**Kick-off: soft hip-assist robotic exosuit**

Gait researchers and their partner clinics need a powered suit for people whose steps shorten or freeze. It is worn over leggings like clothing, with no rigid frame beside the leg, and helps each thigh forward as the foot leaves the ground. We plan 20 suits a year.

What it must do:

- Pull each thigh forward with up to 80 N, at up to 0.5 m/s.
- Follow the hip from 20° back to 70° forward, and leave sideways motion and rotation to the wearer.
- Run for 3 hours of walking on a charge.
- Weigh no more than 3 kg in all, and no more than 250 g on each thigh.
- Fit waists of 850 to 950 mm. The reference thigh is 480 mm round near the top, and loses 25 mm of diameter in 100 mm toward the knee.
- Stand no more than 65 mm off the lower back, so that the wearer can use a chair.
- Measure the pull on each thigh and the thigh's angle, for the researchers.
- Let the wearer stop both sides with one hand, with no software in the way.
- Let the legs move when the power is off.
- Let a helper free either thigh from its drive in seconds, without tools.
- Work indoors and outdoors at 5 to 35 °C, in sweat and light rain.

We are a small maker of wearable devices. We have a sewing room, an electronics bench and a general workshop. Our regular suppliers do machining, sheet metal, casting, moulding, several kinds of 3D printing, cutting of textiles and foam, surface treatment, springs, cable harnesses and circuit boards. Catalogue motors, batteries, sensors and garment hardware are all open to us.

---

**Pulling a thigh without a frame**

With no frame, the wearer's skeleton is the structure, and I can only pull. A rope down the front of the thigh does that, and it leaves the hip free to spread and rotate. The swing back is the wearer's own.

I set the rope's travel for 25° back to 80° forward, which is wider than asked. Its lever about the hip grows from about 75 to 195 mm, with a mean near 146 mm. Over 105°, or 1.83 rad, that takes 268 mm of rope. At 80 N the hip gets 6 N·m at the back of the swing and 15.6 N·m at the front.

The motors can't sit on the thighs, because one motor alone weighs 156 g of the 250 g allowed. I could put them on the back and lead the ropes round the hips in sheaths. With about 150° of bends and a friction of 0.1, 80 N at the thigh then needs 104 N at the motor, and the same friction drags on the leg when the power is off. So each winch sits on the front of the belt, above its thigh, and the rope runs straight down.

**A very thin drum**

The legs must move without power, so I want no gearbox. With a 20 mm drum the rope's working radius is 10.9 mm. 80 N then takes 0.87 N·m, or 36 A from a 0.024 N·m/A motor, and that forces a reduction on me. A barrel of 4.5 mm in its groove has a working radius of 3.15 mm with 1.8 mm UHMWPE rope. Now 80 N takes 0.252 N·m and 10.5 A, so the drum goes straight on the shaft of a 42.5 mm outrunner. At 0.5 m/s it turns at about 1,500 rpm, against 5,760 rpm unloaded at 14.4 V. The driver stops at 20 A, which is 0.48 N·m or 152 N of rope pull. I size the pieces that I make for that.

The price is rope life, since the barrel is only 2.5 times the rope's diameter. I treat the rope as a wear part.

One turn takes 19.8 mm, so the travel is 13.5 turns. Two dead turns take most of the pull off the knot. A round groove with a lead of 2.1 mm keeps the rope in one layer. An acetal guard runs 0.2 mm outside the wound rope, so a slack turn can't climb out.

If the drum hung on the motor alone, the last turn would pull 33.6 mm from the 4.4 mm relief beside the hub. At 152 N that is 5,100 N·mm on 8.4 mm³, or 610 MPa, which is more than the 500 MPa yield of tempered 420 stainless. So a 684 bearing carries the far end. Over a span of about 58 mm, 80 N gives 1,160 N·mm and 130 MPa. I estimate 380 MPa in the groove's root at the motor's limit. That is under the yield, but the drum turns under its load, so fatigue governs. The root's 200 MPa at 80 N must still be checked against the bar's endurance limit; if it fails, the barrel or its steel must change.

Motor and bearing share one milled 6061 carrier, so that their seats are bored in line. The rope leaves through a polished aluminium eyelet whose slot lies across the leg's swing. A 12 mm ball on the rope seats there. It is both end stop and home position for the encoder, which reads a magnet on the drum's end.

**Where the pull comes to rest**

The winch pulls the belt down. A belt alone would have to be tight enough to resist that for three hours, so shoulder straps of 50 mm webbing take it. They clip to a milled anchor under the winch's two front screws. Behind the belt, four screws draw a 1.52 mm aluminium plate against nylon spigots, so they clamp solid material and not cloth. Foam covers the screw heads.

On the thigh, the rope pulls a wrap up toward thicker flesh, so the wrap wedges as well as grips. With an assumed friction of 0.4, 80 N needs 200 N of total pressure, which is a hoop tension of 32 N. Two dial-tightened laces on each thigh give that in small steps; a plain hook-and-loop strap would be either loose or hard to repeat. Whether the wrap stays put at 80 N over leggings isn't shown until that friction is measured. Hook tape across the back peels off, and the wrap lies flat.

Between rope and wrap I put a quick-release buckle and a 445 N load cell. The soft knit hood over them gives, so they swing into the line of the rope and the cell reads the true pull. An inertial unit in a pod on the wrap gives the thigh's angle.

The belt is two halves. They hook onto a lumbar panel, each 30 mm further in or 40 mm out, and the front flap gives 20 mm either way. That covers waists of 805 to 985 mm.

**A thin load on the back**

Two 50 Wh batteries give 33 W for three hours. I estimate 10 W of rope work, 5.2 W of heat in the motors and 1.5 W for the logic, so there is room for the drivers' losses. Batteries stacked behind the electronics would stand about 85 mm off the back. I set them in wings on each side of the main board, slanted 18° to follow the body, and the pack stands 58 mm off. That counts the 8 mm by which the hip pads hold the belt away from the body.

The stop switch is at the end of the right wing, where the hand falls. One pole cuts the transistors behind both batteries, and the other opens the drivers' enable line. Each must pass current for the drives to run, so a broken core also stops them.

A 7 mm cable carries motor and encoder lines from each winch round the hip, through webbing keepers. A bight under the pack lets the belt out. At the winch, an anchor is potted on the cable's jacket and held by one screw, and a rib in the motor cover takes a tug to the end wall. The 3.5 mm thigh lead has a sealed push-pull plug behind the hip.

**Making twenty**

No mould is worth making for 20 to 320 pieces a year. Covers, pods, lace guides and pack are sintered PA12, which allows snap channels and undercuts but needs 0.3 mm of play round what fits in. Cloth, tapes and foam are laser-cut flat, with stitch lines scored where a seam must be found. Metal pieces are milled or turned, and the two plates are laser-cut.

Each winch is built on its carrier: bearing, guard, motor with drum, encoder, rope, then the covers. It is screwed to the belt before the pads go on. The pack is strapped on last. The ropes are tied to length on the wearer. To renew a rope, one undoes the two front screws and takes off the housing.

**Against the brief**

The higher heat stop that I ask for below isn't in the model that follows yet. It holds up the release, and so do the drum's fatigue sum and the tests of the clip, of the buckle, of the wrap's grip, of the rope and in the rain.

- **80 N at 0.5 m/s:** the drive gives it. Reaching speed adds about 3 A, so 0.32 N·m for a moment, over the rated 0.25 but under the 0.48 limit. The bought strap clip has a bail of 3.5 mm wire. In 1.9 mm wire I estimate 540 to 875 MPa at 80 N; the thicker wire cuts the stress to 0.16 of that, or 86 to 140 MPa, and up to 266 MPa at the motor's limit of 152 N. Its grade is unknown, so it is to be tested on a sample at 152 N.
- **Hip range:** met, 25° back to 80° forward, and no rigid link limits sideways motion or rotation. At full flexion the rope meets its groove about 14° askew (an estimate), which will wear it, so the rope's life tests must include that angle.
- **3 hours:** met on paper, with 16.7 W before the drivers' losses against 33 W; to be tested, also at 5 °C, where the batteries give less.
- **Mass:** met. The budget is 2.31 kg; my sum of the pieces is nearer 2.59 kg, with about 215 g on each thigh. To be weighed.
- **Waist and thigh:** met, 805 to 985 mm, and a wrap cut to the given cone.
- **Depth at the back:** met, 58 mm.
- **Measuring:** met, by a load cell and an inertial unit on each thigh.
- **One-hand stop:** met for the right hand. There is no second switch at the front.
- **Free legs without power:** met in principle, with no gears or brake; the drag is to be tested. The rotor's inertia alone takes about 23 N at the rope to reach 0.5 m/s in 50 ms.
- **Quick release:** the buckle needs no tools, but it isn't shown that a helper can open it in seconds while the rope pulls 80 N. That is to be timed on a sample, and a buckle that jams must be replaced by one that opens under load.
- **35 °C:** likely missed on long walks. The motor may run 12 to 21 K above the air, not counting what the hood over its vents costs, and the drive stops at 50 °C, so it may pause above about 30 °C. The stop must go up to 60 °C, since 35 + 21 = 56 °C, once a test in 35 °C air, with that hood on, shows that the motor stays under that and that cover and hip pad stay cool enough for the skin.
- **Sweat and light rain:** to be tested. The pack has hoods and drains. The motor's vents run over the cover's top, where rain would fall straight in, so one hood covers the whole row, open downward in front and behind. Its two mouths have 86 mm² for the vents' 92 mm², and warm air must leave downward, which may cost some cooling. Both plugs in the thigh's leads are sealed ones.
- **Rope life:** untested. I start with a look at each charge and a new rope after 30 hours of walking. One that parts in mid-step could make the wearer fall, so before a suit is worn I run ropes to failure on this drum, and set their renewal well within the shortest life found.

design.py (build123d, millimetres) builds the pieces and their assembly, and ends with product, the parts list, where each made piece names the folder of its shop programs. Its other words: bodies: what moves as one, the first standing still; joins: how the copies of a body hold; joints: a tree, each at 0 in the pose drawn; couples: gears, screws, belts and cables; cables: drawn only; order: each copy with the way it comes from, and how far; show: about six seconds of the product at work; stands: false if it is held, hung or bolted down; mounted: what a wall, door or bench holds; slings: cloth or cord fast to two bodies; bends: pressed aside as the other moves; part_of: the larger machine; yearly: how many are made in a year; spec: the ratings, loads, sizes and flows of such a product; drives: what moves each axis; tools: tool points with their payload. Part 1 of 4:

FILE: design.py
"""Soft hip-flexion exosuit: a waist belt with two rope winches, two thigh wraps, shoulder straps and a back pack."""

import functools
import math

from build123d import *


LEFT, RIGHT = 1, -1  # the wearer's sides, as the sign of x
SIDES = (LEFT, RIGHT)
ON_BASE = (Align.CENTER, Align.CENTER, Align.MIN)
HANGING = (Align.CENTER, Align.CENTER, Align.MAX)
GRIP = 0.3  # by which a tightened band or pad sinks into what it holds
M3_CLEAR, M3_HEAD_ROOM, M3_INSERT_HOLE = 3.4, 6, 4
LEAD_IN = 0.3  # chamfer of seats, bores and shaft ends
PLAY = 0.3  # round what fits into a sintered piece
SEAM_W, SEAM_DEPTH = 0.3, 0.25  # the scored line that a row of stitches follows

HIP_X, HIP_Y, HIP_Z = 88, 8, 450
FLEXION = {LEFT: 6, RIGHT: 0}
ABDUCTION = {LEFT: 4, RIGHT: 3}
HIP_BACK, HIP_FORWARD = 25, 80  # the swing that the rope's travel serves
THIGH_R, TAPER = 76, 0.125  # radius at the wrap's top edge, and its loss per mm toward the knee
KNEE_R, CROTCH = 55, -112
SEAT_ROWS = [(-80, -2, 90, 87), (-40, -1, 92, 86), (0, 0, 92, 85), (35, 0, 84, 77), (62, 0, 64, 58), (78, 0, 37, 34), (84, 0, 12, 11)]  # z, centre, half width, half depth
SOCKET_W, SOCKET_D, SOCKET_SWING, HIP_PIN = 95, 89, (-HIP_BACK - 3, HIP_FORWARD + 3), 24
SHIRT_T, SHIRT_AIR = 2, (5, 5, 5, 3, 1)  # the tail's cloth, and the room under it at the torso's lowest rows
TORSO_ROWS = [(450, 187, 98, 112), (490, 183, 104, 112), (530, 178, 109, 110), (570, 169, 111, 105), (605, 163, 110, 104), (640, 163, 110, 104), (675, 163, 110, 104),
              (710, 163, 110, 104), (760, 166, 115, 107), (820, 168, 119, 108), (880, 171, 118, 108), (925, 176, 108, 105), (960, 180, 92, 97), (986, 177, 72, 84),
              (1005, 156, 54, 71), (1021, 118, 42, 62), (1035, 74, 32, 56)]  # z, half width, front, back
SHOULDER_ROWS = [(835, 214, 44, 48), (890, 210, 45, 52), (935, 201, 46, 54), (966, 188, 44, 50), (987, 168, 37, 41), (1000, 146, 20, 22)]  # z, centre, half width, half depth
NECK_Y, NECK_W, NECK_D, NECK_Z = 4, 68, 60, (992, 1050)

# Waist belt: its inner face in plan is a polygon with round corners
YAW, WING = 28, 18  # slant of the flats under the winches and under the batteries
FRONT_X, FRONT_Y, FRONT_RUN = 52, -118, 120
BACK_X, BACK_Y, BACK_RUN = 56, 112, 109
SIDE_CORNER = (173, 5)
BELT_RADII = (100, 70, 120, 60, 40)
BELT_T, BELT_TOP, BELT_LOW = 3, 708, 590
BELT_ENDS = {LEFT: -20, RIGHT: -42}  # x of the halves' front ends, under the flap, which draws in by 20 and lets out by 20
SIZE_IN, SIZE_OUT = 30, 40  # each rear end is set so much further in or out on the lumbar panel, for waists of 805 to 985 in all
BELT_TAIL = SIZE_IN + 2  # x of the rear ends
LUMBAR_T, LUMBAR = 2, [(124, 601), (124, BELT_TOP), (50, BELT_TOP), (28, 752)]  # half of its outline: x, z
SIZE_HOOKS = (BELT_TAIL + 2, 122), (602, 697)  # x and z from, to
LOBE = [(20, 596), (37, 589), (65, 570), (97, 553), (118, 551), (136, 562), (152, 584), (162, BELT_LOW)]  # the lower edge under each winch: x, z
BINDING_T, BINDING_W, BINDING_FROM = 1, 10, 58
CLOSURE_T, CLOSURE_SEWN, TAPE_T = 2, 12, 1  # sewn: degrees round the belt's front corner; tape: hook or loop
CLOSURE_SEAMS = [((-55, 37), (603, 603)), ((-55, 71), (694, 694)), ((-55, 30), (700, 700)), *[((x, x), (605, 692)) for x in (-51, -44, 32)], ((70, 70), (679, 692))]  # x and z from, to
CLOSURE = [(-54, 591), (36, 591), (36, 676), (74, 676), (74, 697), (-10, BELT_TOP), (-54, BELT_TOP)]  # x, z
BELT_HOOKS = [(-18, 598), (34, 598), (34, 678), (72, 678), (72, 695), (-18, 695)]
BELT_LOOPS = [(-18, 598), (55, 598), (55, 674), (105, 674), (105, 697), (-18, 697)]
UNDERLAY_T, PAD_T, PAD_Z, PAD_FRONT, PAD_BACK = 3, 5, (591, 702), 40, 68
KEEPER_R, KEEPER_L, KEEPER_Z, KEEPER_ALONG = 6, 22, 578, (58, 43)  # along the belt's flat under a battery, and along that at the side

# Winch: u runs outward along the drum, v toward the body, z up, from the drum's axis above the middle of the rope's outlet
WINCH_ALONG, WINCH_Z = 52, 632
MOUNT_U, MOUNT_H, MOUNT_R, MOUNT_FACE, MOUNT_BACK, MOUNT_RIM = (-48, 23.5), 76, 10, 27, 31, 2.5
MOUNT_SCREWS = [(u, z) for u in (-15, 17) for z in (-11, 11)]
BACKING_W, BACKING_H, BACKING_T, BACKING_U, BACKING_R = 44, 64, 1.52, 1, 8
SPIGOT_D, SPIGOT_L, SCREW_WAY_D = 8, BELT_T - GRIP, 7
WALL = 2.5
HOUSING_U, HOUSING_FRONT, HOUSING_BEVEL = (-42, 23.5), -29, 3
HOUSING_HALF = (33, 30)  # half height at the inner and the outer end
HOUSING_FACE, HOUSING_CROWN, HOUSING_HEEL = 16, (-9, 14), 22  # half height of the front, v of the crown's corners, half height of the back
HOUSING_RADII = (5, 16, 14)
SNOUT_AT, SNOUT_TILT, SNOUT_W, SNOUT_D, SNOUT_L, SNOUT_WALL = (0, -5, -28), (8, 4), 23, 14, 10, 1.8  # tilt: back and inward; half width and half depth
COLLAR, COLLAR_H, COLLAR_WAY, CUFF_GAP = 4, 7, 18, 2.2
BEAD, BEAD_H, CUFF_T = 0.6, 2, 0.8  # the bead round the snout's mouth, and the elastic behind it
COVER_U, COVER_D, COVER_H, COVER_R, COVER_END_R = (24, 89), 56, 58, 20, 11
VENT_U, VENT_D, VENT_STEP, VENT_COUNT = 60, 3, 13, 13
VENT_HOOD_U, VENT_HOOD_LOW = (53, 77), -6  # its lower edge stays above the hole of the cable anchor's screw
FRONT_SCREWS = [(-25, 0), (27.5, -11)]  # u, z
ENTRY_U, ENTRY_V, ENTRY_W, ENTRY_Z, ENTRY_R, ENTRY_LIP, ENTRY_NOSE = (70, 81), 6, 12, (-16, -7, 4), 3, 1.5, 3  # the cable's anchor: tongue and body from u
ENTRY_SCREW, ENTRY_SEAT = (74, -11), 3  # u, z
DUCT_V, DUCT_Z, DUCT_D, DUCT_BORE, DUCT_U, DUCT_SLITS = 18, 19.5, 7.6, 5.4, [(35, 56), (63, 67)], (1.5, 2.2)  # slits: in front and behind
CABLE_D, CABLE_Z, CORE_D, SIGNALS_D, TWIN_D = 7, -2, 1.8, 2.4, 1.2  # a 1 mm2 core, a bundle of signal cores, a pair of them
ANCHOR_T, ANCHOR_PAD, ANCHOR_BAR, ANCHOR_EAR, ANCHOR_R = 2.5, (-35, -11, -13, 14), -1, 6, 2.5  # pad: u and z from, to; bar: z of its top
TONGUE_W, TONGUE_T, TONGUE_Y, BRIDGE_Y, HEAD_Y, HEAD_RISE = 22, 2.5, (-50, -23), -41, -35, 1  # inside the clip

# Drive
CARRIER_H, CARRIER_V, CARRIER_BASE = 32, 24, 5
BEARING_WALL, MOTOR_WALL = (-28.5, -21.5), (24.5, 30.5)
PILOT_D, MOTOR_PCD, ACCESS_D, CUP_HOLE, THREAD_DEPTH = 13, 25, 6, 8.2, 8
MOTOR_D, MOTOR_L, MOTOR_BASE, SHAFT_D, SHAFT_L, SHAFT_FLAT = 42.5, 37.5, 7, 5, 9.5, 2  # 400 rpm/V outrunner, four M3 on a 25 circle
BEARING_ID, BEARING_OD, BEARING_W, BEARING_RING, BEARING_SEAT = 4, 9, 4, 5.6, 8.99  # 684, in an N7 seat
BARREL_D, BARREL_U, ROPE_D, HUB_D, HUB_END = 4.5, (-21, 16.5), 1.8, 12.5, 29
CREST_D, GROOVE_R, GROOVE_LEAD, GROOVE_TURNS, RELIEF_D, RELIEF_R, CENTRE_D = 6.3, 0.95, 2.1, 18, 4.4, 1.5, 1.6  # the last turn runs out past the barrel's end
SHOULDER_D, STUB_D, STUB_L, HUB_BORE_L = 5.4, 3.96, 3, 8.5
KNOT_U, KNOT_D, KNOT_SIZE, NOTCH_FLOOR, SET_SCREW_U, SET_SCREW_L = 18.5, 2.4, 4, 2.5, 23, 4
WOUND_TURNS = {LEFT: 4.75, RIGHT: 4}
CUP_D, CUP_L, CUP_NOSE, CUP_POCKET, MAGNET_D, MAGNET_T = 7.7, 6, 0.5, 6.1, 6, 2.5
GUARD_L, GUARD_D, GUARD_BORE, GUARD_TAIL, GUARD_ROOT, GUARD_SLOT, GUARD_SLOT_V, GUARD_SLOT_TOP, GUARD_SCREW_U = 36.5, 15, 8.5, 11, 5, 5, -3, -1, 7
EYELET_L, EYELET_W, EYELET_T, EYELET_SLOT, EYELET_R, EYELET_LEDGE = 42, 13, 6.5, (33, 4), (4, 2), 1.5  # radii: toward the thigh and toward the drum
ENCODER_W, ENCODER_H, ENCODER_SCREW_Z, SPACER_L, SPACER_D, BOARD_T = 24, 31, 12.5, 6, 4, 1.6
MOTOR_PLUG, MOTOR_PLUG_U = (11.6, 21, 5.5), sum(BEARING_WALL) / 2  # a mated MR30 pair, on the carrier's bearing wall
THERMISTOR, THERMISTOR_AT, THERMISTOR_PLUG_X = (5, 8, 2.5), (sum(MOTOR_WALL) / 2, -4, CARRIER_H / 2), -9  # on the carrier's motor wall; its plug on the encoder board
ROPE_TRAVEL, ROPE_PULL = 268, 80  # mm over the hip's swing, N
ROPE_RADIUS = (BARREL_D + ROPE_D) / 2
DRUM_PER_HIP = math.degrees(ROPE_TRAVEL / ROPE_RADIUS) / (HIP_BACK + HIP_FORWARD)

# Shoulder straps, 50 mm webbing
STRAP_W, STRAP_T = 50, 2
TAB_AT, TAB_SLANT, TAB_LEAN, TAB_SKEW, TAB_H, TAB_T = (19, -35, 42), 15, 14, 10, 40, 1
RIVET_Y, RIVET_D, RIVET_CAP, STITCH_IN = 20, 3, 6.5, 5
STRAP_START = 10  # the webbing's end, above the tab's fold
# each bend: the straight run before it, its skew, angle and radius
FRONT_STRAP = [(250, 43, 15, 65)], 27
REAR_STRAP = [(16, 10, 20, 25), (30, -23, 46, 45), (30, -21, 48, 40), (41, 6, 11, 25)], 50
FOLD_R, FOLD_BACK, STRAP_STEP, TAIL_RUN = 3, 30, 2.3, 90  # a strap's end is turned back and sewn; the rear strap lies a step under the front one, with a spare tail
BACK_STRAP_LAP, BACK_STRAP_R, BACK_STRAP_END = 35, 40, BELT_TOP + 2
PATCH, PATCH_R, PATCH_T = [(44, -19), (70, 17), (26, 48)], 5, 1.5  # half of its outline
ADJUSTER_Y, ADJUSTER_CAM, ADJUSTER_WALL, ADJUSTER_FLOOR = (-7, 10), 5, 2.5, 1.4  # from its bar
CLIP_W, CLIP_Y, CLIP_THROAT, CLIP_BACK, CLIP_FRONT, BAIL_W, BAIL_DROP, BAIL_D = 23, (-40, -9), -22, 3, 6, 58, 7, 3.5

# Rope sleeves: share of the length, outward wander on the left and on the right leg, half width, half depth, depth of the gathers, fullness (2 is an ellipse)
SLEEVE_T, SLEEVE_DROP, SLEEVE_CUFF, SLEEVE_LAP, GATHER_PITCH = 0.8, 1, 10, 9, (24, 12)  # drop: from the collar; lap: past the ring's bar
SLEEVE_ROWS = [(0.16, 1, 5, 19, 13, 2.7, 2), (0.29, -1, 6, 16, 11, 2.2, 2), (0.43, 0, 6, 16, 10, 2.5, 2), (0.58, -7, 4, 14, 10, 3, 2), (0.69, -6, 3, 12, 9, 2.7, 2),
               (0.79, -4, 2, 10, 8, 2.3, 2), (0.88, 1, -1, 9, 8, 1.4, 2), (0.92, 0, 0, 9, 6, 1, 2), (0.96, 0, 0, 14, 4.6, 0, 4), (1, 0, 0, 11, 4.3, 0, 5)]

# Thigh wraps: z from the hip's centre, angles from the front toward the outer side, layers from the skin
WRAP_TOP, WRAP_LOW, BAND_T, BAND_ANGLE, PANEL_T, FILM_T = -187, -316, 2, 160, 1.5, 0.5
FLAP_W, FLAP_H, HEM = 65, 71, 7
PANEL_ANGLE, PANEL_ARCH, PANEL_ARCH_W, YOKE_TOP, YOKE_W = 70, -160, 60, -134, 53
EDGE_IN, WING_ANGLES, LOOPS_ANGLES, HOOKS_FROM, HOOKS_SLIT = 2, (98, 170), (125, 168), 128, (2, 12)  # slit: its width, and the angle where it ends
GUSSET_T, GUSSET_Z = 1, (-290, -215)
TAPE = [(-40, -234), (-10, -208), (10, -208), (40, -234), (33, -241), (10, -222), (10, -240), (-10, -240), (-10, -222), (-33, -241)]  # x, z
HOOD_T, HOOD_LAYER, HOOD_ANGLE, HOOD_R, HOOD_W, HOOD_TOP, HOOD_SIDE, HOOD_LOW, HOOD_HEM = 1, 12, 40, 20, 54, -165, (-186, -210), -205, 3
PANEL_FACE = BAND_T + PANEL_T
BUCKLE_Z, CHAIN_LAYER = -159, 7.5
BUCKLE_W, BUCKLE_T, BUCKLE_Y, LEVER_X, LEVER_T, LEVER_RIVET = 35, 6, (-13, 2), 12, 1.8, 3
BUCKLE_SLOT, BUCKLE_BAR, BUCKLE_FRAME_T, BUCKLE_EDGE = (21, 5), 3.5, 3.2, 0.8  # the strap slot of each half, for 20 mm webbing
CLEVIS_TOP, CLEVIS_W, CLEVIS_L, CLEVIS_T, CLEVIS_SLOT, CLEVIS_DEPTH, CLEVIS_R = -13.2, 24, 15, 7, 3.4, 8.6, 3
PIN_D, PIN_L, PIN_X, PIN_DOWN, PIN_TIGHT = 2.5, 6, 8.5, 3.55, 0.02
CELL_L, CELL_W, CELL_T, CELL_THREAD, STUD_L, STUD_IN, SHIM_D, SHIM_T = 19, 16.5, 6.7, 3.5, 8, 3, 6, 0.2  # S-beam load cell, M3 at both ends
EYE_NECK, EYE_W, EYE_L, EYE_T, EYE_SLOT, EYE_SLOT_Y, EYE_R, EYE_EDGE = 14, 30, 16, 5, (24, 4), -9, 3, 1.5
LOOP_W, LOOP_T, LOOP_R, ANCHOR_LOOP_L, ROPE_LOOP_L, ROPE_LOOP_R, ROPE_LOOP_END = 20, 1, 2.5, 20, 22, 2.05, 18
RING_WIRE, RING_H, RING_CORNERS, HITCH_TURNS, BALL_D, BALL_BORE = 3, 14, (2, 3), 3, 12, 2  # in the sleeve's tip
DIALS = [(57, -205), (-37, -291)]  # angle, z
DIAL_FLANGE, DIAL_BODY, DIAL_BODY_H, DIAL_D, DIAL_H, DIAL_RIBS = 35, 25, 5, 30, 7, 18
FRONT_GUIDES = [(50, -246), (50, -291), (-58, -207), (-58, -248)]
REAR_GUIDES = [(108, -224), (108, -272), (-108, -224), (-108, -272)]
GUIDE_R, GUIDE_BODY_R, GUIDE_RUN, GUIDE_H, LACE_R, LACE_GROOVE = 16, 12, 9, 4.5, 8.5, (1.8, 2.6)
FLANGE_SEAT_R, SEW_FLANGE_T = 72, 1.3
POD_Z, POD_FLANGE, POD_BOX, POD_H, POD_WALL, POD_FLOOR, POD_LID_T = -262, (55, 40, 15), (38, 24, 5), 9.5, 1.6, 1.2, 1.5
POD_SCREWS, POD_POST, POD_POST_H, POD_BOARD, POD_BOARD_T = (28, 14), 5, 3, (34, 20, 3), 1
LEAD_D, CELL_LEAD_D, POD_PORT_Z, POD_PORT_Y, POD_BITE, POD_HEAD_H = 3.5, 2, 6.8, (1.7, -2.6), 0.4, 1.3
POD_NOSE, POD_PADS_X = (25, 11), 10.2  # the nose that grips the leads: its end and width; where their cores are soldered
MARKERS, MARKER_D, MARKER_L = [(14, -209, 11), (-14, -209, 11)], 3.2, 8  # angle, z, layer
CELL_LEAD_SAG = {LEFT: -335, RIGHT: -308}  # z of the spare loop
PLUG_AT, PLUG_D, PLUG_L, BOOT_L = (-38, -250, 13), 7, 22, 9  # angle, z, layer
LEAD_PLUG_AT, LEAD_PLUG_WAY = (163, 76, 556), (-3, 3, 4)  # behind the left hip

# Back pack: x across, y away from the belt, z up from its floor
PACK_Z, PACK_H, PACK_D, PACK_WALL, PACK_FLOOR, PACK_R, LID_T = 602, 98, 36, 2, 4, 3, 3
NECK_L, WING_L, SWITCH_BAY, SWITCH_BAY_H = 18, 100, 24, 34  # along a wing: its neck, the end of its pocket, and the box that the right one has beyond
SWITCH_BEZEL, SWITCH_DEPTH, SWITCH_HOOD, SWITCH_LEAD_X = (21, 15), 15, 6, -6
BATTERY_W, BATTERY_T, BATTERY_H, BATTERY_ALONG, BATTERY_PLAY = 77, 23, 85, 59, 0.4  # four-cell smart pack
KEY_X, KEY_W, KEY_H = 32, 2, 1.8  # the rib that enters its polarising groove
LATCH_W, LATCH_L, LATCH_SLIT, LATCH_BARB, LATCH_TOP = 16, 28, 1, 1.2, 6
WING_D = BATTERY_T + 2 * (BATTERY_PLAY + PACK_WALL)
CONTACT_X, CONTACT_W, CONTACT_D, CONTACT_SCREW_X, BLADE_PITCH, BLADE_H = 12, 34, 9, 13, 4, 6
LEAD_WAY, LEAD_WAY_Z, DRAIN_D, DRAIN_X = (13, 7), 8.5, 3, 33  # the way passes an XT30 plug of 10.2 x 5.2
PACK_STRAP_W, PACK_STRAP_T, PACK_STRAP_LAP, PACK_WINDOW, THUMB_WINDOW, THUMB_Z = 15, 1.5, 70, (56, 66), (56, 40), 40
LID_SCREWS, POST_D = [(x, z) for x in (-51, 51) for z in (5, PACK_H - 5)], 8
MAIN_W, MAIN_H, MAIN_Y, MAIN_Z, MAIN_SCREWS = 92, 84, 7, 52, (84, 76)
DRIVER_W, DRIVER_L, DRIVER_H, DRIVER_X, DRIVER_UP, DRIVER_SCREWS = 30, 35, 14, 26, 15, [(-11, -13), (11, 13)]
SPREADER_T = 1.9
GLAND_X, GLAND_Y, GLAND_SLOT, LEAD_GLAND_X, SWITCH_CUT = 35, 26, 12.5, 11.5, (19.2, 12.9)
POWER_PLUG_H, SIGNAL_PLUG_H, MOTOR_PITCH = 19, 6, 3.5  # mated, above the board
MAIN_PLUGS = {"motor": (26, -9), "encoder": (24, -19), "battery": (39, -22), "thigh": (24, -37), "switch": (39, -10)}  # x each side of the middle, y
VENT_Z, VENT_CELLS, VENT_PITCH, VENT_SLOT, VENT_DROP, VENT_GAP, VENT_WALL = (22, 64, 82), 4, 19, (17.5, 3), 6, 2, 1.2


def sin(degrees):
    return math.sin(math.radians(degrees))


def cos(degrees):
    return math.cos(math.radians(degrees))


def handed(part, side):
    """The left-hand piece, or its mirror image."""
    return part if side == LEFT else mirror(part, Plane.YZ)


def ply(faces, thickness, inside=(0, 0)):
    """Cloth laid on faces that curve round an upright line; a negative thickness lies on their hollow side."""
    skin = Shell(faces.faces())
    face = skin.faces()[0]
    spot = face.position_at(0.5, 0.5)
    outward = face.normal_at(spot).dot(spot - Vector(*inside, spot.Z)) > 0
    return Solid.thicken(skin, thickness if outward else -thickness)


def seen_from_front(sketch):
    """All that lies ahead of the body's middle, within an outline in x and z."""
    return Solid.extrude(Plane.XZ * sketch.face(), (0, -200, 0))


def slab(x, y, z):
    return Solid.make_box(x[1] - x[0], y[1] - y[0], z[1] - z[0], Plane((x[0], y[0], z[0])))


def oval(z, x, y, half_width, half_depth):
    return Wire([Edge.make_ellipse(half_width, half_depth, Plane((x, y, z)))])


# Where things sit

def leg_place(side):
    return Pos(side * HIP_X, HIP_Y, HIP_Z) * Rot(-FLEXION[side], 0, 0) * Rot(0, -side * ABDUCTION[side], 0)


def thigh_radius(z, layer=0):
    return THIGH_R + (z - WRAP_TOP) * TAPER + layer * math.hypot(1, TAPER)


def on_cone(angle, z, layer):
    """z points away from the thigh, y up along it."""
    return Rot(0, 0, angle) * Pos(0, -thigh_radius(z, layer), z) * Rot(90 + math.degrees(math.atan(TAPER)), 0, 0)


def on_wrap(side, angle, z, layer=PANEL_FACE):
    return leg_place(side) * on_cone(side * angle, z, layer)


def on_chain(side, y=0):
    """Along the line of the rope's pull, from the buckle's levers."""
    return on_wrap(side, 0, BUCKLE_Z, CHAIN_LAYER) * Pos(0, y, 0)


def pod_place(side):
    return on_wrap(side, 0, POD_Z) * Rot(0, 0, 90 - 90 * side)


def on_winch(side, u=0, v=0, z=0):
    out = BELT_T + MOUNT_BACK
    x, y = FRONT_X + WINCH_ALONG * cos(YAW) + out * sin(YAW), FRONT_Y + WINCH_ALONG * sin(YAW) - out * cos(YAW)
    return Pos(side * x, y, WINCH_Z) * Rot(0, 0, side * YAW) * Pos(side * u, v, z)


def drive_place(side):
    """The right drive is the left one, turned over."""
    return on_winch(side) * Rot(0, 90 - 90 * side, 0)


def on_shaft(side, u, v=0, z=0):
    """z points outward along the drum."""
    return drive_place(side) * Pos(u, v, z) * Rot(0, 90, 0)


def on_drum(side, u=0, v=0):
    """On the shaft, turned by the rope that it has reeled in."""
    return on_shaft(side, u) * Rot(0, 0, -side * 360 * WOUND_TURNS[side]) * Pos(0, v)


TO_FRONT, TO_BACK, OVER = Rot(90, 0, 0), Rot(-90, 0, 0), Rot(180, 0, 0)  # turn z to -y, +y, -z
SNOUT = Pos(*SNOUT_AT) * Rot(0, 0, -YAW) * Rot(*SNOUT_TILT, 0)
PACK_LAYER = BELT_T + TAPE_T + LUMBAR_T + PACK_STRAP_T
PACK = Pos(0, BACK_Y + PACK_LAYER, PACK_Z)
PACK_X = BACK_X + PACK_LAYER * math.tan(math.radians(WING / 2))
MAIN = Pos(0, MAIN_Y, MAIN_Z) * TO_BACK * Rot(0, 0, 180)  # the main board in the pack: y up, parts toward the lid


def clip_place(side):
    """On the clip's bail: y up the clip, z toward the front."""
    return on_winch(side, *TAB_AT) * TO_FRONT * Rot(0, 0, -side * TAB_SLANT)


def tab_place(side):
    """y up along the strap."""
    return clip_place(side) * Rot(-TAB_LEAN, 0, 0) * Rot(0, 0, side * TAB_SKEW)


def on_wing(side, along=BATTERY_ALONG, out=WING_D / 2, z=0):
    """In the pack, on the middle of a battery pocket."""
    return Pos(side * PACK_X, 0, 0) * Rot(0, 0, -side * WING) * Pos(side * along, out, z)


def keeper_place(side, which):
    """On the cables' axis under the belt's edge: x along the belt, y down, z away from the body."""
    start, end = Vector(BELT_CORNERS[-1 - which]), Vector(BELT_CORNERS[-2 - which])
    ahead = (end - start).normalized()
    out = Vector(0, 0, 1).cross(ahead)
    at = start + ahead * KEEPER_ALONG[which] + out * (BELT_T + BINDING_T + LOOP_T + KEEPER_R)
    return Plane((side * at.X, at.Y, KEEPER_Z), (ahead.X, side * ahead.Y, 0), (side * out.X, out.Y, 0)).location


def lead_plug_place(side):
    """z runs along the lead toward the pack."""
    return Plane((side * LEAD_PLUG_AT[0], *LEAD_PLUG_AT[1:]), z_dir=(side * LEAD_PLUG_WAY[0], *LEAD_PLUG_WAY[1:])).location


SWITCH = on_wing(RIGHT, WING_L + SWITCH_BAY, z=SWITCH_BAY_H / 2) * Rot(0, -90, 0)  # in the pack: it faces the right hand at the hip's side, with x up
BELT_CORNERS = [(FRONT_X, FRONT_Y), (FRONT_X + FRONT_RUN * cos(YAW), FRONT_Y + FRONT_RUN * sin(YAW)), SIDE_CORNER, (BACK_X + BACK_RUN * cos(WING), BACK_Y - BACK_RUN * sin(WING)), (BACK_X, BACK_Y)]
GUARD_U, RELIEF_U = sum(BARREL_U) / 2, BARREL_U[1] - RELIEF_R
GUARD_SCREWS = [(GUARD_U + k * GUARD_SCREW_U, 0) for k in SIDES]
MOTOR_SCREWS = [(MOTOR_PCD / 2 * cos(a), MOTOR_PCD / 2 * sin(a)) for a in (45, 135, 225, 315)]
MAIN_HOLES = [(x * MAIN_SCREWS[0] / 2, y * MAIN_SCREWS[1] / 2) for x in SIDES for y in SIDES]
POD_HOLES = [(x * POD_SCREWS[0] / 2, y * POD_SCREWS[1] / 2) for x in SIDES for y in SIDES]
GLANDS = [side * x for x in (GLAND_X, LEAD_GLAND_X) for side in SIDES]
SPREADER_HOLES = [(side * DRIVER_X + x, y) for side in SIDES for x, y in DRIVER_SCREWS]
BEARING_U = BEARING_WALL[1] - BEARING_W
ENCODER_U = BEARING_WALL[0] - SPACER_L - BOARD_T
BUCKLE_BAR_Y = BUCKLE_Y[1] + BUCKLE_SLOT[1] + 1.5 * BUCKLE_BAR
RING_Y = BUCKLE_BAR_Y + ROPE_LOOP_L
HITCH_L = RING_WIRE / 2 + (HITCH_TURNS + 0.5) * ROPE_D
BALL_Y = RING_Y + RING_H + HITCH_L + BALL_D / 2 - 0.2
CELL_TOP = CLEVIS_TOP - CLEVIS_L - SHIM_T
EYE_TOP = CELL_TOP - CELL_L - SHIM_T
BATTERY_Z = PACK_H - BATTERY_H


# Belt

def belt_line(layer=0, ends=(BELT_ENDS[LEFT] - 2, BELT_ENDS[LEFT] - 4)):
    """The belt in plan, from its left end round the back to its right end."""
    corners = [Vector(p) for p in [(ends[0], FRONT_Y), *BELT_CORNERS, *[(-x, y) for x, y in BELT_CORNERS[::-1]], (ends[1], FRONT_Y)]]
    normals = [(b - a).normalized().cross(Vector(0, 0, 1)) for a, b in zip(corners, corners[1:])]
    moved = [p + (m + n) * (layer / (1 + m.dot(n))) for p, m, n in zip(corners, normals[:1] + normals, normals + normals[-1:])]
    with BuildLine() as line:
        FilletPolyline(*moved, radius=[r + layer for r in BELT_RADII + BELT_RADII[::-1]])
    return line.wire()


def belt_face(layer, low, high):
    return Shell.extrude(belt_line(layer).translate((0, 0, low)), (0, 0, high - low))


def above_lower_edge(rise=0):
    """All that lies above the belt's lobed lower edge, or above a line so much higher."""
    edge = [(x, z + rise) for x, z in LOBE]
    far, top = 200, BELT_TOP + 20
    with BuildSketch() as outline:
        with BuildLine():
            Spline(*edge, tangents=[(1, 0), (1, 0)])
            Polyline(edge[-1], (far, edge[-1][1]), (far, top), (0, top), (0, edge[0][1]), edge[0])
        make_face()
        mirror(about=Plane.YZ)
    return seen_from_front(outline) + slab((-far, far), (0, far), (BELT_LOW + rise, top))


def belt_half(side):
    """All that lies between the two ends of one half."""
    far, high = side * 200, (0, BELT_TOP + 1)
    return slab(sorted((BELT_ENDS[side], far)), (-200, 0), high) + slab(sorted((side * BELT_TAIL, far)), (0, 200), high)


def make_belt(side=LEFT):
    # Two plies of plain weave over sailcloth, as one sheet
    cloth = ply(belt_face(0, LOBE[4][1] - 10, BELT_TOP) & (above_lower_edge() & belt_half(side)), BELT_T)
    with BuildPart() as belt:
        add(cloth)
        with Locations(*[on_winch(side, u, MOUNT_BACK, z) * TO_FRONT for u, z in MOUNT_SCREWS]):
            Cylinder(SPIGOT_D / 2, 4 * BELT_T, mode=Mode.SUBTRACT)
        with Locations(on_winch(side, FRONT_SCREWS[1][0], MOUNT_BACK) * TO_FRONT):  # the motor cover's rear screw comes out this way
            Cylinder(SCREW_WAY_D / 2, 4 * BELT_T, mode=Mode.SUBTRACT)
    return belt.part


def make_top_binding(side=LEFT):
    reach = belt_half(side) - slab((CLOSURE[0][0] - 1, CLOSURE[-2][0]), (-200, 0), (0, BELT_TOP + 1))
    cloth = ply(belt_face(BELT_T, BELT_TOP - BINDING_W, BELT_TOP) & reach, BINDING_T)
    with BuildPart() as binding:
        add(cloth)
    return binding.part


def make_lower_binding(side=LEFT):
    strip = (belt_face(BELT_T, LOBE[4][1] - 10, BELT_TOP) & (above_lower_edge() & belt_half(side))) - above_lower_edge(BINDING_W)
    cloth = ply(strip - slab((-BINDING_FROM, BINDING_FROM), (-200, 0), (0, BELT_TOP)), BINDING_T)
    with BuildPart() as binding:
        add(cloth)
    return binding.part


def closure_line(z, layer=0):
    """The flap's inside in plan: it leaves the belt's right end in a flatter arc, and lies over hook and loop."""
    radius, rise = BELT_RADII[0] + BELT_T, 2 * TAPE_T
    x, y, flatter = FRONT_X - BELT_RADII[0] * math.tan(math.radians(YAW / 2)), FRONT_Y + BELT_RADII[0], rise / (1 - cos(CLOSURE_SEWN))
    start = flatter * sin(CLOSURE_SEWN) - x
    with BuildLine() as line:
        right = CenterArc((start, y + flatter - rise), radius + flatter + layer, -90 - 2 * CLOSURE_SEWN, 2 * CLOSURE_SEWN)
        left = CenterArc((x, y), radius + rise + layer, -90, YAW)
        Line(right @ 1, left @ 0)
    return line.wire().translate((0, 0, z))


def closure_face(layer=0, low=BELT_LOW - 10, high=BELT_TOP + 10):
    return Shell.extrude(closure_line(low, layer), (0, 0, high - low))


def behind_outline(corners, radius=2):
    with BuildSketch() as outline:
        Polygon(*corners, align=None)
        fillet(outline.vertices(), radius)
    return seen_from_front(outline)


def make_closure():
    """Sewn to the belt's right end; its hook tape closes on the loop tape of the left end."""
    cloth = ply(closure_face() & behind_outline(CLOSURE, 4), CLOSURE_T)
    half = SEAM_W / 2
    seams = [ply(closure_face(CLOSURE_T - SEAM_DEPTH, z0 - half, z1 + half) & slab((x0 - half, x1 + half), (-200, 0), (0, BELT_TOP)), 1) for (x0, x1), (z0, z1) in CLOSURE_SEAMS]
    with BuildPart() as closure:
        add(cloth)
        add(seams, mode=Mode.SUBTRACT)
    return closure.part


def make_belt_hook_tape():
    """57 cm2 of hooks, which hold 430 N in shear; let out by 20, 37 cm2 still hold 280 N."""
    cloth = ply(belt_face(BELT_T + TAPE_T, BELT_LOW, BELT_TOP) & behind_outline(BELT_HOOKS), TAPE_T)
    with BuildPart() as tape:
        add(cloth)
    return tape.part


def make_belt_loop_tape():
    cloth = ply(belt_face(BELT_T, BELT_LOW, BELT_TOP) & behind_outline(BELT_LOOPS), TAPE_T)
    with BuildPart() as tape:
        add(cloth)
    return tape.part


def make_lumbar_panel():
    """Faced inside with loop cloth, on which the belt's halves are set to the wearer's size. It carries the pack, and the back strap is sewn to its tongue."""
    outline = behind_outline([*LUMBAR, *[(-x, z) for x, z in LUMBAR[::-1]]], 6).mirror(Plane.XZ)
    cloth = ply(belt_face(BELT_T + TAPE_T, BELT_LOW, LUMBAR[-1][1] + 1) & outline, LUMBAR_T)
    with BuildPart() as panel:
        add(cloth)
    return panel.part


def make_size_hook_tape():
    """On the rear end of each half: 87 cm2 of hooks; at the largest size 50 cm2 still hold 380 N."""
    (x0, x1), (z0, z1) = SIZE_HOOKS
    cloth = ply(belt_face(BELT_T, BELT_LOW, BELT_TOP) & behind_outline([(x0, z0), (x1, z0), (x1, z1), (x0, z1)]).mirror(Plane.XZ), TAPE_T)
    with BuildPart() as tape:
        add(cloth.translate((0, 0, -(z0 + z1) / 2)))
    return tape.part


def hip_foam(layer, thickness):
    reach = slab((PAD_FRONT, 200), (-200, 0), (0, BELT_TOP)) + slab((PAD_BACK, 200), (0, 200), (0, BELT_TOP))
    return ply(belt_face(-layer, *PAD_Z) & reach, -thickness)


def make_pad_underlay(side=LEFT):
    # Firm foam that levels the belt with the heads of the backing plate's screws
    foam = hip_foam(0, UNDERLAY_T)
    with BuildPart() as underlay:
        add(foam)
        with BuildSketch(Plane(on_winch(LEFT, BACKING_U + SCREW_WAY_D / 2 + 0.5, MOUNT_BACK) * TO_BACK)):
            RectangleRounded(BACKING_W + SCREW_WAY_D + 3, BACKING_H + 2, BACKING_R + 1)
        extrude(amount=BELT_T + 2 * UNDERLAY_T, mode=Mode.SUBTRACT)
    return handed(underlay.part, side)


def make_hip_pad(side=LEFT):
    # Knit-faced foam, unbroken over the hip bone and the backing plate; it is sewn along its top edge, and lifts for the screws
    foam = hip_foam(UNDERLAY_T, PAD_T)
    with BuildPart() as pad:
        add(foam)
    return handed(pad.part, side)


def make_backing_plate():
    with BuildPart() as plate:
        with BuildSketch():
            RectangleRounded(BACKING_W, BACKING_H, BACKING_R)
            with Locations(*[(u - BACKING_U, z) for u, z in MOUNT_SCREWS]):
                Circle(M3_CLEAR / 2, mode=Mode.SUBTRACT)
        extrude(amount=BACKING_T)
    return plate.part


# Winch: mount and covers

def heel(inset):
    """Half the height of the housing's open back, so far inside its sloping skin."""
    return HOUSING_HEEL - 1.3 * inset


def make_mount(side=LEFT):
    length, middle = MOUNT_U[1] - MOUNT_U[0], sum(MOUNT_U) / 2
    with BuildPart() as mount:
        with BuildSketch(Plane.XZ.offset(-MOUNT_BACK)):
            with Locations((middle, 0)):
                RectangleRounded(length, MOUNT_H, MOUNT_R)
        extrude(amount=MOUNT_BACK - MOUNT_FACE + MOUNT_RIM)
        chamfer(mount.faces().sort_by(Axis.Y)[0].edges(), 1)
        with BuildSketch(Plane.XZ.offset(-MOUNT_FACE)):  # tray for the housing, open toward the motor
            with Locations((middle + MOUNT_R, 0)):
                RectangleRounded(length + 2 * MOUNT_R - 7, MOUNT_H - 7, MOUNT_R - 3.5)
        extrude(amount=MOUNT_RIM, mode=Mode.SUBTRACT)
        add(slab((BEARING_WALL[0], MOUNT_U[1]), (CARRIER_V, MOUNT_FACE), (PLAY - heel(WALL), heel(WALL) - PLAY)))  # pedestal of the carrier; it keys the housing
        with BuildSketch(Plane.XZ.offset(-MOUNT_BACK)):  # through the belt, so that the screws clamp solid material
            with Locations(*MOUNT_SCREWS):
                Circle(SPIGOT_D / 2)
        extrude(amount=-SPIGOT_L)
        with BuildSketch(Plane.XZ.offset(-MOUNT_BACK - SPIGOT_L)):
            with Locations(*MOUNT_SCREWS):
                Circle(M3_CLEAR / 2)
            with Locations(*GUARD_SCREWS):  # the heads of the guard's screws locate the carrier
                Circle(M3_HEAD_ROOM / 2)
        extrude(amount=MOUNT_BACK + SPIGOT_L - CARRIER_V, mode=Mode.SUBTRACT)
    return handed(mount.part, side)


def housing_section(u, half, inset=0):
    """The inner block across the drum: a flat face, two slopes and a round crown."""
    upper = [(HOUSING_FRONT + inset, HOUSING_FACE - inset / 2), (HOUSING_CROWN[0] + inset / 3, half - inset), (HOUSING_CROWN[1] - inset / 3, half - inset), (MOUNT_FACE, heel(inset))]
    with BuildSketch(Plane.YZ.offset(u)) as section:
        with BuildLine():
            FilletPolyline(*upper[::-1], *[(v, -z) for v, z in upper], radius=[r - inset for r in HOUSING_RADII[::-1] + HOUSING_RADII])
            Line(upper[-1], (MOUNT_FACE, -upper[-1][1]))
        make_face()
    return section.sketch.face()


def make_housing(side=LEFT):
    inner, outer = HOUSING_U
    skin = [housing_section(inner, HOUSING_HALF[0], HOUSING_BEVEL), housing_section(inner + HOUSING_BEVEL, HOUSING_HALF[0]), housing_section(outer, HOUSING_HALF[1])]
    room = [housing_section(inner + HOUSING_BEVEL, HOUSING_HALF[0], WALL), housing_section(outer, HOUSING_HALF[1], WALL)]
    with BuildPart() as hollow:
        loft(room, ruled=True)
        with BuildSketch(Plane(SNOUT)):  # the collar's foot stands on the floor all round
            Ellipse(SNOUT_W + COLLAR, SNOUT_D + COLLAR)
        extrude(amount=-SNOUT_L, mode=Mode.SUBTRACT)
    with BuildPart() as housing:
        loft(skin, ruled=True)
        with BuildSketch(Plane(SNOUT)):  # the collar runs up into the front's slope
            Ellipse(SNOUT_W + COLLAR, SNOUT_D + COLLAR)
        extrude(amount=2 * COLLAR_H + WALL)
        add(hollow.part, mode=Mode.SUBTRACT)
        with BuildSketch(Plane(SNOUT)):  # collar over the sleeve's cuff
            Ellipse(SNOUT_W + COLLAR, SNOUT_D + COLLAR)
        extrude(amount=COLLAR_H)
        add(slab((outer, outer + 20), (-40, 40), (-50, 0)), mode=Mode.SUBTRACT)
        with BuildSketch(Plane(SNOUT)):
            Ellipse(SNOUT_W + CUFF_GAP, SNOUT_D + CUFF_GAP)
        extrude(amount=-SNOUT_L, mode=Mode.SUBTRACT)
        with BuildSketch(Plane(SNOUT)):  # the rope passes the collar freely
            SlotOverall(EYELET_L, COLLAR_WAY)
        extrude(amount=COLLAR_H, mode=Mode.SUBTRACT)
        with BuildSketch(Plane(SNOUT)):  # snout that the sleeve's elastic cuff is stretched over
            Ellipse(SNOUT_W, SNOUT_D)
            SlotOverall(EYELET_L - 2 * EYELET_LEDGE, EYELET_W - 2 * EYELET_LEDGE, mode=Mode.SUBTRACT)
        extrude(amount=-SNOUT_L)
        with BuildSketch(Plane(SNOUT).offset(-SNOUT_L)):  # bead that keeps the cuff on
            Ellipse(SNOUT_W + BEAD, SNOUT_D + BEAD)
            Ellipse(SNOUT_W - SNOUT_WALL / 2, SNOUT_D - SNOUT_WALL / 2, mode=Mode.SUBTRACT)
        extrude(amount=BEAD_H)
        with BuildSketch(Plane(SNOUT).offset(-SNOUT_L)):  # the eyelet lies flush in the mouth; rope and stop ball press it against a ledge
            SlotOverall(EYELET_L + PLAY, EYELET_W + PLAY)
        extrude(amount=EYELET_T, mode=Mode.SUBTRACT)
        mouth = housing.faces().filter_by(Plane(SNOUT)).sort_by(Axis.Z)[0]
        chamfer(mouth.inner_wires()[0].edges(), LEAD_IN)
        with Locations(Pos(FRONT_SCREWS[0][0], -CARRIER_V, FRONT_SCREWS[0][1]) * TO_FRONT):
            Cylinder(4.5, -HOUSING_FRONT - CARRIER_V - 1, align=ON_BASE)
            Cylinder(M3_CLEAR / 2, 20, mode=Mode.SUBTRACT)
    return handed(housing.part, side)


def entry_section(u, grown=0):
    """Across the cable's anchor."""
    with BuildSketch(Plane.YZ.offset(u)) as section:
        with Locations((ENTRY_V, (ENTRY_Z[0] + ENTRY_Z[2]) / 2)):
            RectangleRounded(ENTRY_W + 2 * grown, ENTRY_Z[2] - ENTRY_Z[0] + 2 * grown, ENTRY_R + grown)
    return section.sketch.face()


def make_motor_cover(side=LEFT):
    start, end = COVER_U
    (screw_u, screw_z), seat_end, boss = FRONT_SCREWS[1], MOTOR_WALL[1] + 1, ENTRY_V - ENTRY_W / 2
    collar, opening = entry_section(ENTRY_U[1] + 1, PLAY + 2), entry_section(ENTRY_U[0], PLAY)
    with BuildPart() as room:
        with BuildSketch(Plane.YZ.offset(start)):
            RectangleRounded(COVER_D - 2 * WALL, COVER_H - 2 * WALL, COVER_R - WALL)
        extrude(amount=end - start - WALL)
        fillet(room.faces().sort_by(Axis.X)[-1].edges(), COVER_END_R - WALL)
        add(slab((start, seat_end), (-CARRIER_V - 2 * PLAY, CARRIER_V + 2 * PLAY), (-CARRIER_H / 2 - PLAY, CARRIER_H / 2 + PLAY)))  # clears the carrier's corners
        with BuildSketch(Plane.XY.offset(screw_z)):  # the front pad bears on the carrier; both pads have a lead-in
            Polygon((start, -COVER_D), (seat_end, -COVER_D), (seat_end, -CARRIER_V), (start + 1, -CARRIER_V), (start, -CARRIER_V - 1), align=None)
        extrude(amount=4, both=True, mode=Mode.SUBTRACT)
        with BuildSketch():  # the rear pad has play, which its screw takes up in the springy wall
            Polygon((start, COVER_D), (start, CARRIER_V + PLAY + 1), (start + 1, CARRIER_V + PLAY), (seat_end, CARRIER_V + PLAY), (seat_end, COVER_D), align=None)
        extrude(amount=5, both=True, mode=Mode.SUBTRACT)
        extrude(collar, amount=end - ENTRY_U[1], dir=(1, 0, 0), mode=Mode.SUBTRACT)  # guides the cable's anchor
        add(slab((ENTRY_SCREW[0], end), (-COVER_D, boss - PLAY), (ENTRY_SCREW[1] - WALL / 2, ENTRY_SCREW[1] + WALL / 2)), mode=Mode.SUBTRACT)  # a rib takes the cable's pull from the screw's pillar to the end wall
    with BuildPart() as hood:  # over the whole row of vents; it opens downward in front and behind
        rise, width = VENT_GAP + VENT_WALL, VENT_HOOD_U[1] - VENT_HOOD_U[0]
        with BuildSketch(Plane.YZ.offset(VENT_HOOD_U[0])):
            RectangleRounded(COVER_D + 2 * rise, COVER_H + 2 * rise, COVER_R + rise)
        extrude(amount=width)
        chamfer([e for face in hood.faces().filter_by(Axis.X) for e in face.edges()], 1)
        with BuildSketch(Plane.YZ.offset(VENT_HOOD_U[0] + VENT_WALL)):
            RectangleRounded(COVER_D + 2 * VENT_GAP, COVER_H + 2 * VENT_GAP, COVER_R + VENT_GAP)
        extrude(amount=width - 2 * VENT_WALL, mode=Mode.SUBTRACT)
        with BuildSketch(Plane.YZ.offset(start)):  # its rims sink into the cover's skin
            RectangleRounded(COVER_D - 2, COVER_H - 2, COVER_R - 1)
        extrude(amount=end - start, mode=Mode.SUBTRACT)
        add(slab((start, end), (-COVER_D, COVER_D), (-COVER_H, VENT_HOOD_LOW)), mode=Mode.SUBTRACT)
    with BuildPart() as cover:
        with BuildSketch(Plane.YZ.offset(start)):
            RectangleRounded(COVER_D, COVER_H, COVER_R)
        extrude(amount=end - start)
        fillet(cover.faces().sort_by(Axis.X)[-1].edges(), COVER_END_R)
        add(room.part, mode=Mode.SUBTRACT)
        add(slab((start, screw_u + 5), (HOUSING_FRONT, -CARRIER_V - 2), (screw_z - 5, screw_z + 5)))  # land for the strap anchor
        with Locations(*[Pos(VENT_U, 0, 0) * Rot(86 - VENT_STEP * k, 0, 0) for k in range(VENT_COUNT)]):
            Cylinder(VENT_D / 2, COVER_H, align=ON_BASE, mode=Mode.SUBTRACT)
        add(hood.part)
        for near, far in DUCT_U:  # open channels: the motor's cores and the encoder's lead snap in through a slit, and stay off the turning bell
            for k, slit in zip((-1, 1), DUCT_SLITS):
                with BuildSketch(Plane.YZ.offset(near)):
                    with Locations((k * DUCT_V, DUCT_Z)):
                        Circle(DUCT_D / 2)
                        Circle(DUCT_BORE / 2, mode=Mode.SUBTRACT)
                        Rectangle(slit, DUCT_D, rotation=-45 * k, align=(Align.CENTER, Align.MAX), mode=Mode.SUBTRACT)
                extrude(amount=far - near)
        extrude(opening, amount=end - ENTRY_U[0], dir=(1, 0, 0), mode=Mode.SUBTRACT)  # passes the finished cable's plugs
        with Locations(Pos(ENTRY_SCREW[0], boss, ENTRY_SCREW[1]) * TO_FRONT):  # pillar of the anchor's screw
            Cylinder(4, COVER_D / 2 - WALL / 2 + boss, align=ON_BASE)
            Cylinder(2.5 / 2, COVER_D, align=ON_BASE, mode=Mode.SUBTRACT)
            with Locations((0, 0, ENTRY_SEAT)):
                Cylinder(5 / 2, COVER_D, align=ON_BASE, mode=Mode.SUBTRACT)
        with Locations(Pos(screw_u, 0, screw_z) * TO_FRONT, Pos(screw_u, 0, 0) * TO_BACK):
            Cylinder(M3_CLEAR / 2, COVER_D, align=ON_BASE, mode=Mode.SUBTRACT)
    return handed(cover.part, side)


def make_cable_anchor():
    """Potted on the winch cable's jacket when the harness is made. It follows the plugs into the motor cover, and one screw holds it; it suits both sides."""
    end, sections = COVER_U[1], (entry_section(ENTRY_U[0]), entry_section(COVER_U[1], ENTRY_LIP))
    with BuildPart() as anchor:
        extrude(sections[0], amount=end - ENTRY_U[0], dir=(1, 0, 0))
        chamfer(anchor.faces().sort_by(Axis.X)[0].edges(), 0.8)
        add(slab(ENTRY_U, (-COVER_D, COVER_D), (ENTRY_Z[1], COVER_H)), mode=Mode.SUBTRACT)  # the cores fan out over the tongue
        extrude(sections[1], amount=ENTRY_LIP, dir=(1, 0, 0))
        with Locations(Pos(end + ENTRY_LIP, ENTRY_V, CABLE_Z) * Rot(0, 90, 0)):
            Cone(ENTRY_W / 2, CABLE_D / 2 + 1.2, ENTRY_NOSE, align=ON_BASE)
            Cylinder(CABLE_D / 2 + 0.1, 2 * (end + ENTRY_LIP - ENTRY_U[1]), mode=Mode.SUBTRACT)
        with Locations(Pos(ENTRY_SCREW[0], ENTRY_V, ENTRY_SCREW[1]) * TO_BACK):
            Cylinder(1.7 / 2, ENTRY_W, mode=Mode.SUBTRACT)
    return anchor.part.translate((0, -ENTRY_V, 0))


def anchor_jaws():
    """The middle of the left clip's jaws, in the winch."""
    return Plane(on_winch(LEFT).inverse() * clip_place(LEFT))

def anchor_outline():
    """Pad, bar, tongue and ear, on the housing's face."""
    u0, u1, z0, z1 = ANCHOR_PAD
    (ear_u, ear_z), half, jaws = FRONT_SCREWS[1], TONGUE_W / 2, anchor_jaws()
    foot = (ANCHOR_BAR - TAB_AT[2] - half * sin(TAB_SLANT)) / cos(TAB_SLANT)
    reach = (ear_u + ANCHOR_EAR - TAB_AT[0] - BRIDGE_Y * sin(TAB_SLANT)) / cos(TAB_SLANT)
    tongue = [jaws.from_local_coords(p) for p in ((half, BRIDGE_Y), (half, TONGUE_Y[1]), (-half, TONGUE_Y[1]), (-half, foot))]
    shoulder = jaws.from_local_coords((reach, BRIDGE_Y))
    with BuildSketch(Plane.XZ.offset(-HOUSING_FRONT)) as outline:
        Polygon((u1, ANCHOR_BAR), (u1, z1), (u0, z1), (u0, z0), (u1, z0), (ear_u + ANCHOR_EAR, ear_z - ANCHOR_EAR), *[(p.X, p.Z) for p in (shoulder, *tongue)], align=None)
        fillet(outline.vertices().group_by(Axis.X)[-1], ANCHOR_EAR - 0.5)
        for u, z in [(u1, ANCHOR_BAR), (u1, z1), (u0, z1), (u0, z0), *[(p.X, p.Z) for p in tongue[1:]]]:
            fillet(outline.vertices().sort_by_distance((u, z, 0))[0], ANCHOR_R)
    return outline.sketch.face()


def tongue_outline():
    with BuildSketch(anchor_jaws()) as outline:
        with Locations((0, sum(TONGUE_Y) / 2)):
            RectangleRounded(TONGUE_W, TONGUE_Y[1] - TONGUE_Y[0], ANCHOR_R)
    return outline.sketch.face()


def make_strap_anchor(side=LEFT):
    """A plate under the two front screws, with a headed tongue for the suspender clip."""
    plate, tongue, jaws, stand_off = anchor_outline(), tongue_outline(), anchor_jaws().location, HOUSING_FRONT - TAB_AT[1]
    with BuildPart() as anchor:
        extrude(plate, amount=ANCHOR_T, dir=(0, -1, 0))
        extrude(tongue, amount=stand_off - ANCHOR_T, dir=(0, 1, 0))
        extrude(tongue, amount=TONGUE_T / 2 + HEAD_RISE, dir=(0, -1, 0))
        add(jaws * slab((-TONGUE_W, TONGUE_W), (TONGUE_Y[0], HEAD_Y), (TONGUE_T / 2, stand_off)), mode=Mode.SUBTRACT)  # seat of the clip's teeth
        add(jaws * slab((-TONGUE_W / 2 - 1, TONGUE_W), (BRIDGE_Y, 0), (-stand_off, -TONGUE_T / 2)), mode=Mode.SUBTRACT)  # room for its rear jaw
        with Locations(*[Pos(u, HOUSING_FRONT, z) * TO_FRONT for u, z in FRONT_SCREWS]):
            Cylinder(M3_CLEAR / 2, ANCHOR_T, align=ON_BASE, mode=Mode.SUBTRACT)
    return handed(anchor.part, side)


# Winch: drive

def make_carrier():
    """One frame for motor and bearing; it is the same either way up."""
    half, motor_u = CARRIER_H / 2, FRONT_SCREWS[1][0]
    with BuildPart() as carrier:
        add(slab((BEARING_WALL[0], MOTOR_WALL[1]), (-CARRIER_V, CARRIER_V), (-half, half)))
        add(slab((BEARING_WALL[1], MOTOR_WALL[0]), (-CARRIER_V, CARRIER_V - CARRIER_BASE), (-half, half)), mode=Mode.SUBTRACT)
        with BuildSketch(Plane.YZ.offset(MOTOR_WALL[0])):
            Circle(PILOT_D / 2)
            with Locations(*MOTOR_SCREWS):
                Circle(M3_CLEAR / 2)
        extrude(amount=MOTOR_WALL[1] - MOTOR_WALL[0], mode=Mode.SUBTRACT)
        with BuildSketch(Plane.YZ.offset(BEARING_WALL[0])):
            Circle(CUP_HOLE / 2)
            with Locations(*MOTOR_SCREWS):  # a key reaches the motor's screws through these
                Circle(ACCESS_D / 2)
            with Locations((0, ENCODER_SCREW_Z), (0, -ENCODER_SCREW_Z)):
                Circle(2 / 2)
        extrude(amount=BEARING_WALL[1] - BEARING_WALL[0], mode=Mode.SUBTRACT)
        with BuildSketch(Plane.YZ.offset(BEARING_U)):  # seat of the 684 bearing
            Circle(BEARING_SEAT / 2)
        extrude(amount=BEARING_W, mode=Mode.SUBTRACT)
        rims = carrier.edges().filter_by(GeomType.CIRCLE)
        chamfer([rims.filter_by(lambda e: abs(2 * e.radius - d) < 0.01).sort_by(Axis.X)[-1] for d in (BEARING_SEAT, PILOT_D)], LEAD_IN)
        with BuildSketch(Plane.XZ.offset(-CARRIER_V)):
            with Locations(*MOUNT_SCREWS):
                Circle(3 / 2)
            with Locations(*GUARD_SCREWS):
                Circle(M3_CLEAR / 2)
        extrude(amount=CARRIER_BASE, mode=Mode.SUBTRACT)
        with Locations(*[Pos(u, -CARRIER_V, z) * TO_FRONT for u, z in (*FRONT_SCREWS, (motor_u, -FRONT_SCREWS[1][1]))], Pos(motor_u, CARRIER_V, 0) * TO_BACK):
            Cylinder(3 / 2, THREAD_DEPTH, align=HANGING, mode=Mode.SUBTRACT)
            Cylinder(2.5 / 2, THREAD_DEPTH + 1.5, align=HANGING, mode=Mode.SUBTRACT)
    return carrier.part


def drum_steps():
    """Diameter, from and to of each step of the drum."""
    return [(STUB_D, BEARING_U - STUB_L, BEARING_U), (BEARING_ID, BEARING_U, BEARING_WALL[1]), (SHOULDER_D, BEARING_WALL[1], BARREL_U[0]),
            (CREST_D, *BARREL_U), (HUB_D, BARREL_U[1], HUB_END)]


def winding(radius, turns):
    """The turns of a round section that lies on the left barrel: a left-hand helix from the hub's notch toward the bearing."""
    def turn(share):
        path = Wire([Edge.make_helix(GROOVE_LEAD, share * GROOVE_LEAD, BARREL_D / 2 + radius, lefthand=True)])
        section = Face(Wire.make_circle(radius, Plane(path @ 0, z_dir=(0, 1, 0))))
        return Rot(0, 0, -90) * OVER * Solid.sweep(section, path, is_frenet=True)

    return [Pos(0, 0, RELIEF_U - k * GROOVE_LEAD) * turn(min(turns - k, 1)) for k in range(math.ceil(turns))]


def make_drum(side=LEFT):
    """A round groove lays the rope in one layer: 2 dead turns, 13.5 for the hip's swing and half a turn more up to the stop ball. It is left-handed on the left drum.
    Turned from bar tempered to 500 MPa of yield: the polished barrel bends to 130 MPa at 80 N, 200 in the groove's root, and to 380 there at the motor's limit."""
    grooves = winding(GROOVE_R, GROOVE_TURNS)
    with BuildPart() as drum:
        for d, start, end in drum_steps():
            with Locations((0, 0, start)):
                Cylinder(d / 2, end - start, align=ON_BASE)
        with Locations((0, 0, HUB_END)):
            Cylinder(SHAFT_D / 2, HUB_BORE_L, align=HANGING, mode=Mode.SUBTRACT)
        rims = drum.edges().filter_by(GeomType.CIRCLE).group_by(Axis.Z)
        chamfer(rims[0] + rims[-1], LEAD_IN)
        with Locations((0, 0, BEARING_U - STUB_L)):  # centre hole
            Cone(CENTRE_D / 2, 0, CENTRE_D * cos(30), align=ON_BASE, mode=Mode.SUBTRACT)
        with BuildSketch(Plane.XZ):  # the groove starts in a relief beside the hub
            with Locations(((RELIEF_D + HUB_D) / 2, RELIEF_U)):
                SlotOverall(HUB_D, 2 * RELIEF_R)
        revolve(axis=Axis.Z, mode=Mode.SUBTRACT)
        for groove in grooves:
            add(groove, mode=Mode.SUBTRACT)
        with Locations(Pos(0, 0, SET_SCREW_U) * TO_FRONT):
            Cylinder(3 / 2, HUB_D, align=ON_BASE, mode=Mode.SUBTRACT)
        with Locations(Pos(0, 0, KNOT_U) * TO_FRONT):  # the rope runs along a notch, through the hub, to a knot; the dead turns take most of the pull off it
            Cylinder(KNOT_D / 2, 2 * HUB_D, mode=Mode.SUBTRACT)
        add(slab((-KNOT_D / 2, KNOT_D / 2), (-HUB_D, -NOTCH_FLOOR), (RELIEF_U, KNOT_U)), mode=Mode.SUBTRACT)
    return handed(drum.part, side)


def make_magnet_cup():
    with BuildPart() as cup:
        Cylinder(SHOULDER_D / 2, CUP_NOSE, align=ON_BASE)  # bears on the bearing's inner ring only
        with Locations((0, 0, CUP_NOSE)):
            Cylinder(CUP_D / 2, CUP_L - CUP_NOSE, align=ON_BASE)
        Cylinder(BEARING_ID / 2, CUP_L, align=ON_BASE, mode=Mode.SUBTRACT)
        with Locations((0, 0, CUP_L)):
            Cylinder(CUP_POCKET / 2, MAGNET_T, align=HANGING, mode=Mode.SUBTRACT)
        rims = cup.edges().filter_by(GeomType.CIRCLE).group_by(Axis.Z)
        chamfer([end.sort_by(SortBy.RADIUS)[0] for end in (rims[0], rims[-1])], LEAD_IN)
    return cup.part


def guard_outline():
    """A tube on a tail; the motor's screws pass beside it."""
    with BuildSketch(Plane.YZ) as outline:
        Circle(GUARD_D / 2)
        Rectangle(CARRIER_V - CARRIER_BASE, GUARD_TAIL, align=(Align.MIN, Align.CENTER))
        fillet(outline.vertices().filter_by(lambda p: abs(p.Y) > 1 and p.X < GUARD_D / 2), GUARD_ROOT)
    return outline.sketch.face()


def make_drum_guard():
    """Its bore runs 0.2 over the wound rope and 1.1 over the groove's crests, so that a slack turn can neither leave its groove nor cross another."""
    back, outline = CARRIER_V - CARRIER_BASE, guard_outline()
    with BuildPart() as guard:
        extrude(outline, amount=GUARD_L / 2, both=True)
        with BuildSketch(Plane.YZ):
            Circle(GUARD_BORE / 2)
            with Locations((GUARD_SLOT_V, GUARD_SLOT_TOP)):
                Rectangle(GUARD_SLOT, GUARD_D, align=(Align.CENTER, Align.MAX))
        extrude(amount=GUARD_L, both=True, mode=Mode.SUBTRACT)
        with Locations(*[Pos(u, back, 0) * TO_BACK for u in (GUARD_SCREW_U, -GUARD_SCREW_U)]):
            Cylinder(3 / 2, THREAD_DEPTH, align=HANGING, mode=Mode.SUBTRACT)
            Cylinder(2.5 / 2, THREAD_DEPTH + 1.5, align=HANGING, mode=Mode.SUBTRACT)
    return guard.part


def make_eyelet():
    """The last thing that the rope touches, and the stop ball's seat. Its slot lies square to the leg's swing, so that the swing doesn't draw the rope along the drum."""
    with BuildPart() as eyelet:
        with BuildSketch():
            SlotOverall(EYELET_L, EYELET_W)
            SlotOverall(*EYELET_SLOT, mode=Mode.SUBTRACT)
        extrude(amount=EYELET_T)
        for end, radius in zip((0, -1), EYELET_R):
            fillet(eyelet.faces().sort_by(Axis.Z)[end].inner_wires()[0].edges(), radius)
    return eyelet.part


def bare_board(width, height, corner, thickness, holes, hole_d):
    with BuildPart() as board:
        with BuildSketch():
            RectangleRounded(width, height, corner)
            with Locations(*holes):
                Circle(hole_d / 2, mode=Mode.SUBTRACT)
        extrude(amount=thickness)
    return board.part


def make_encoder_board():
    return bare_board(ENCODER_H, ENCODER_W, 2, BOARD_T, [(ENCODER_SCREW_Z, 0), (-ENCODER_SCREW_Z, 0)], 2.2)
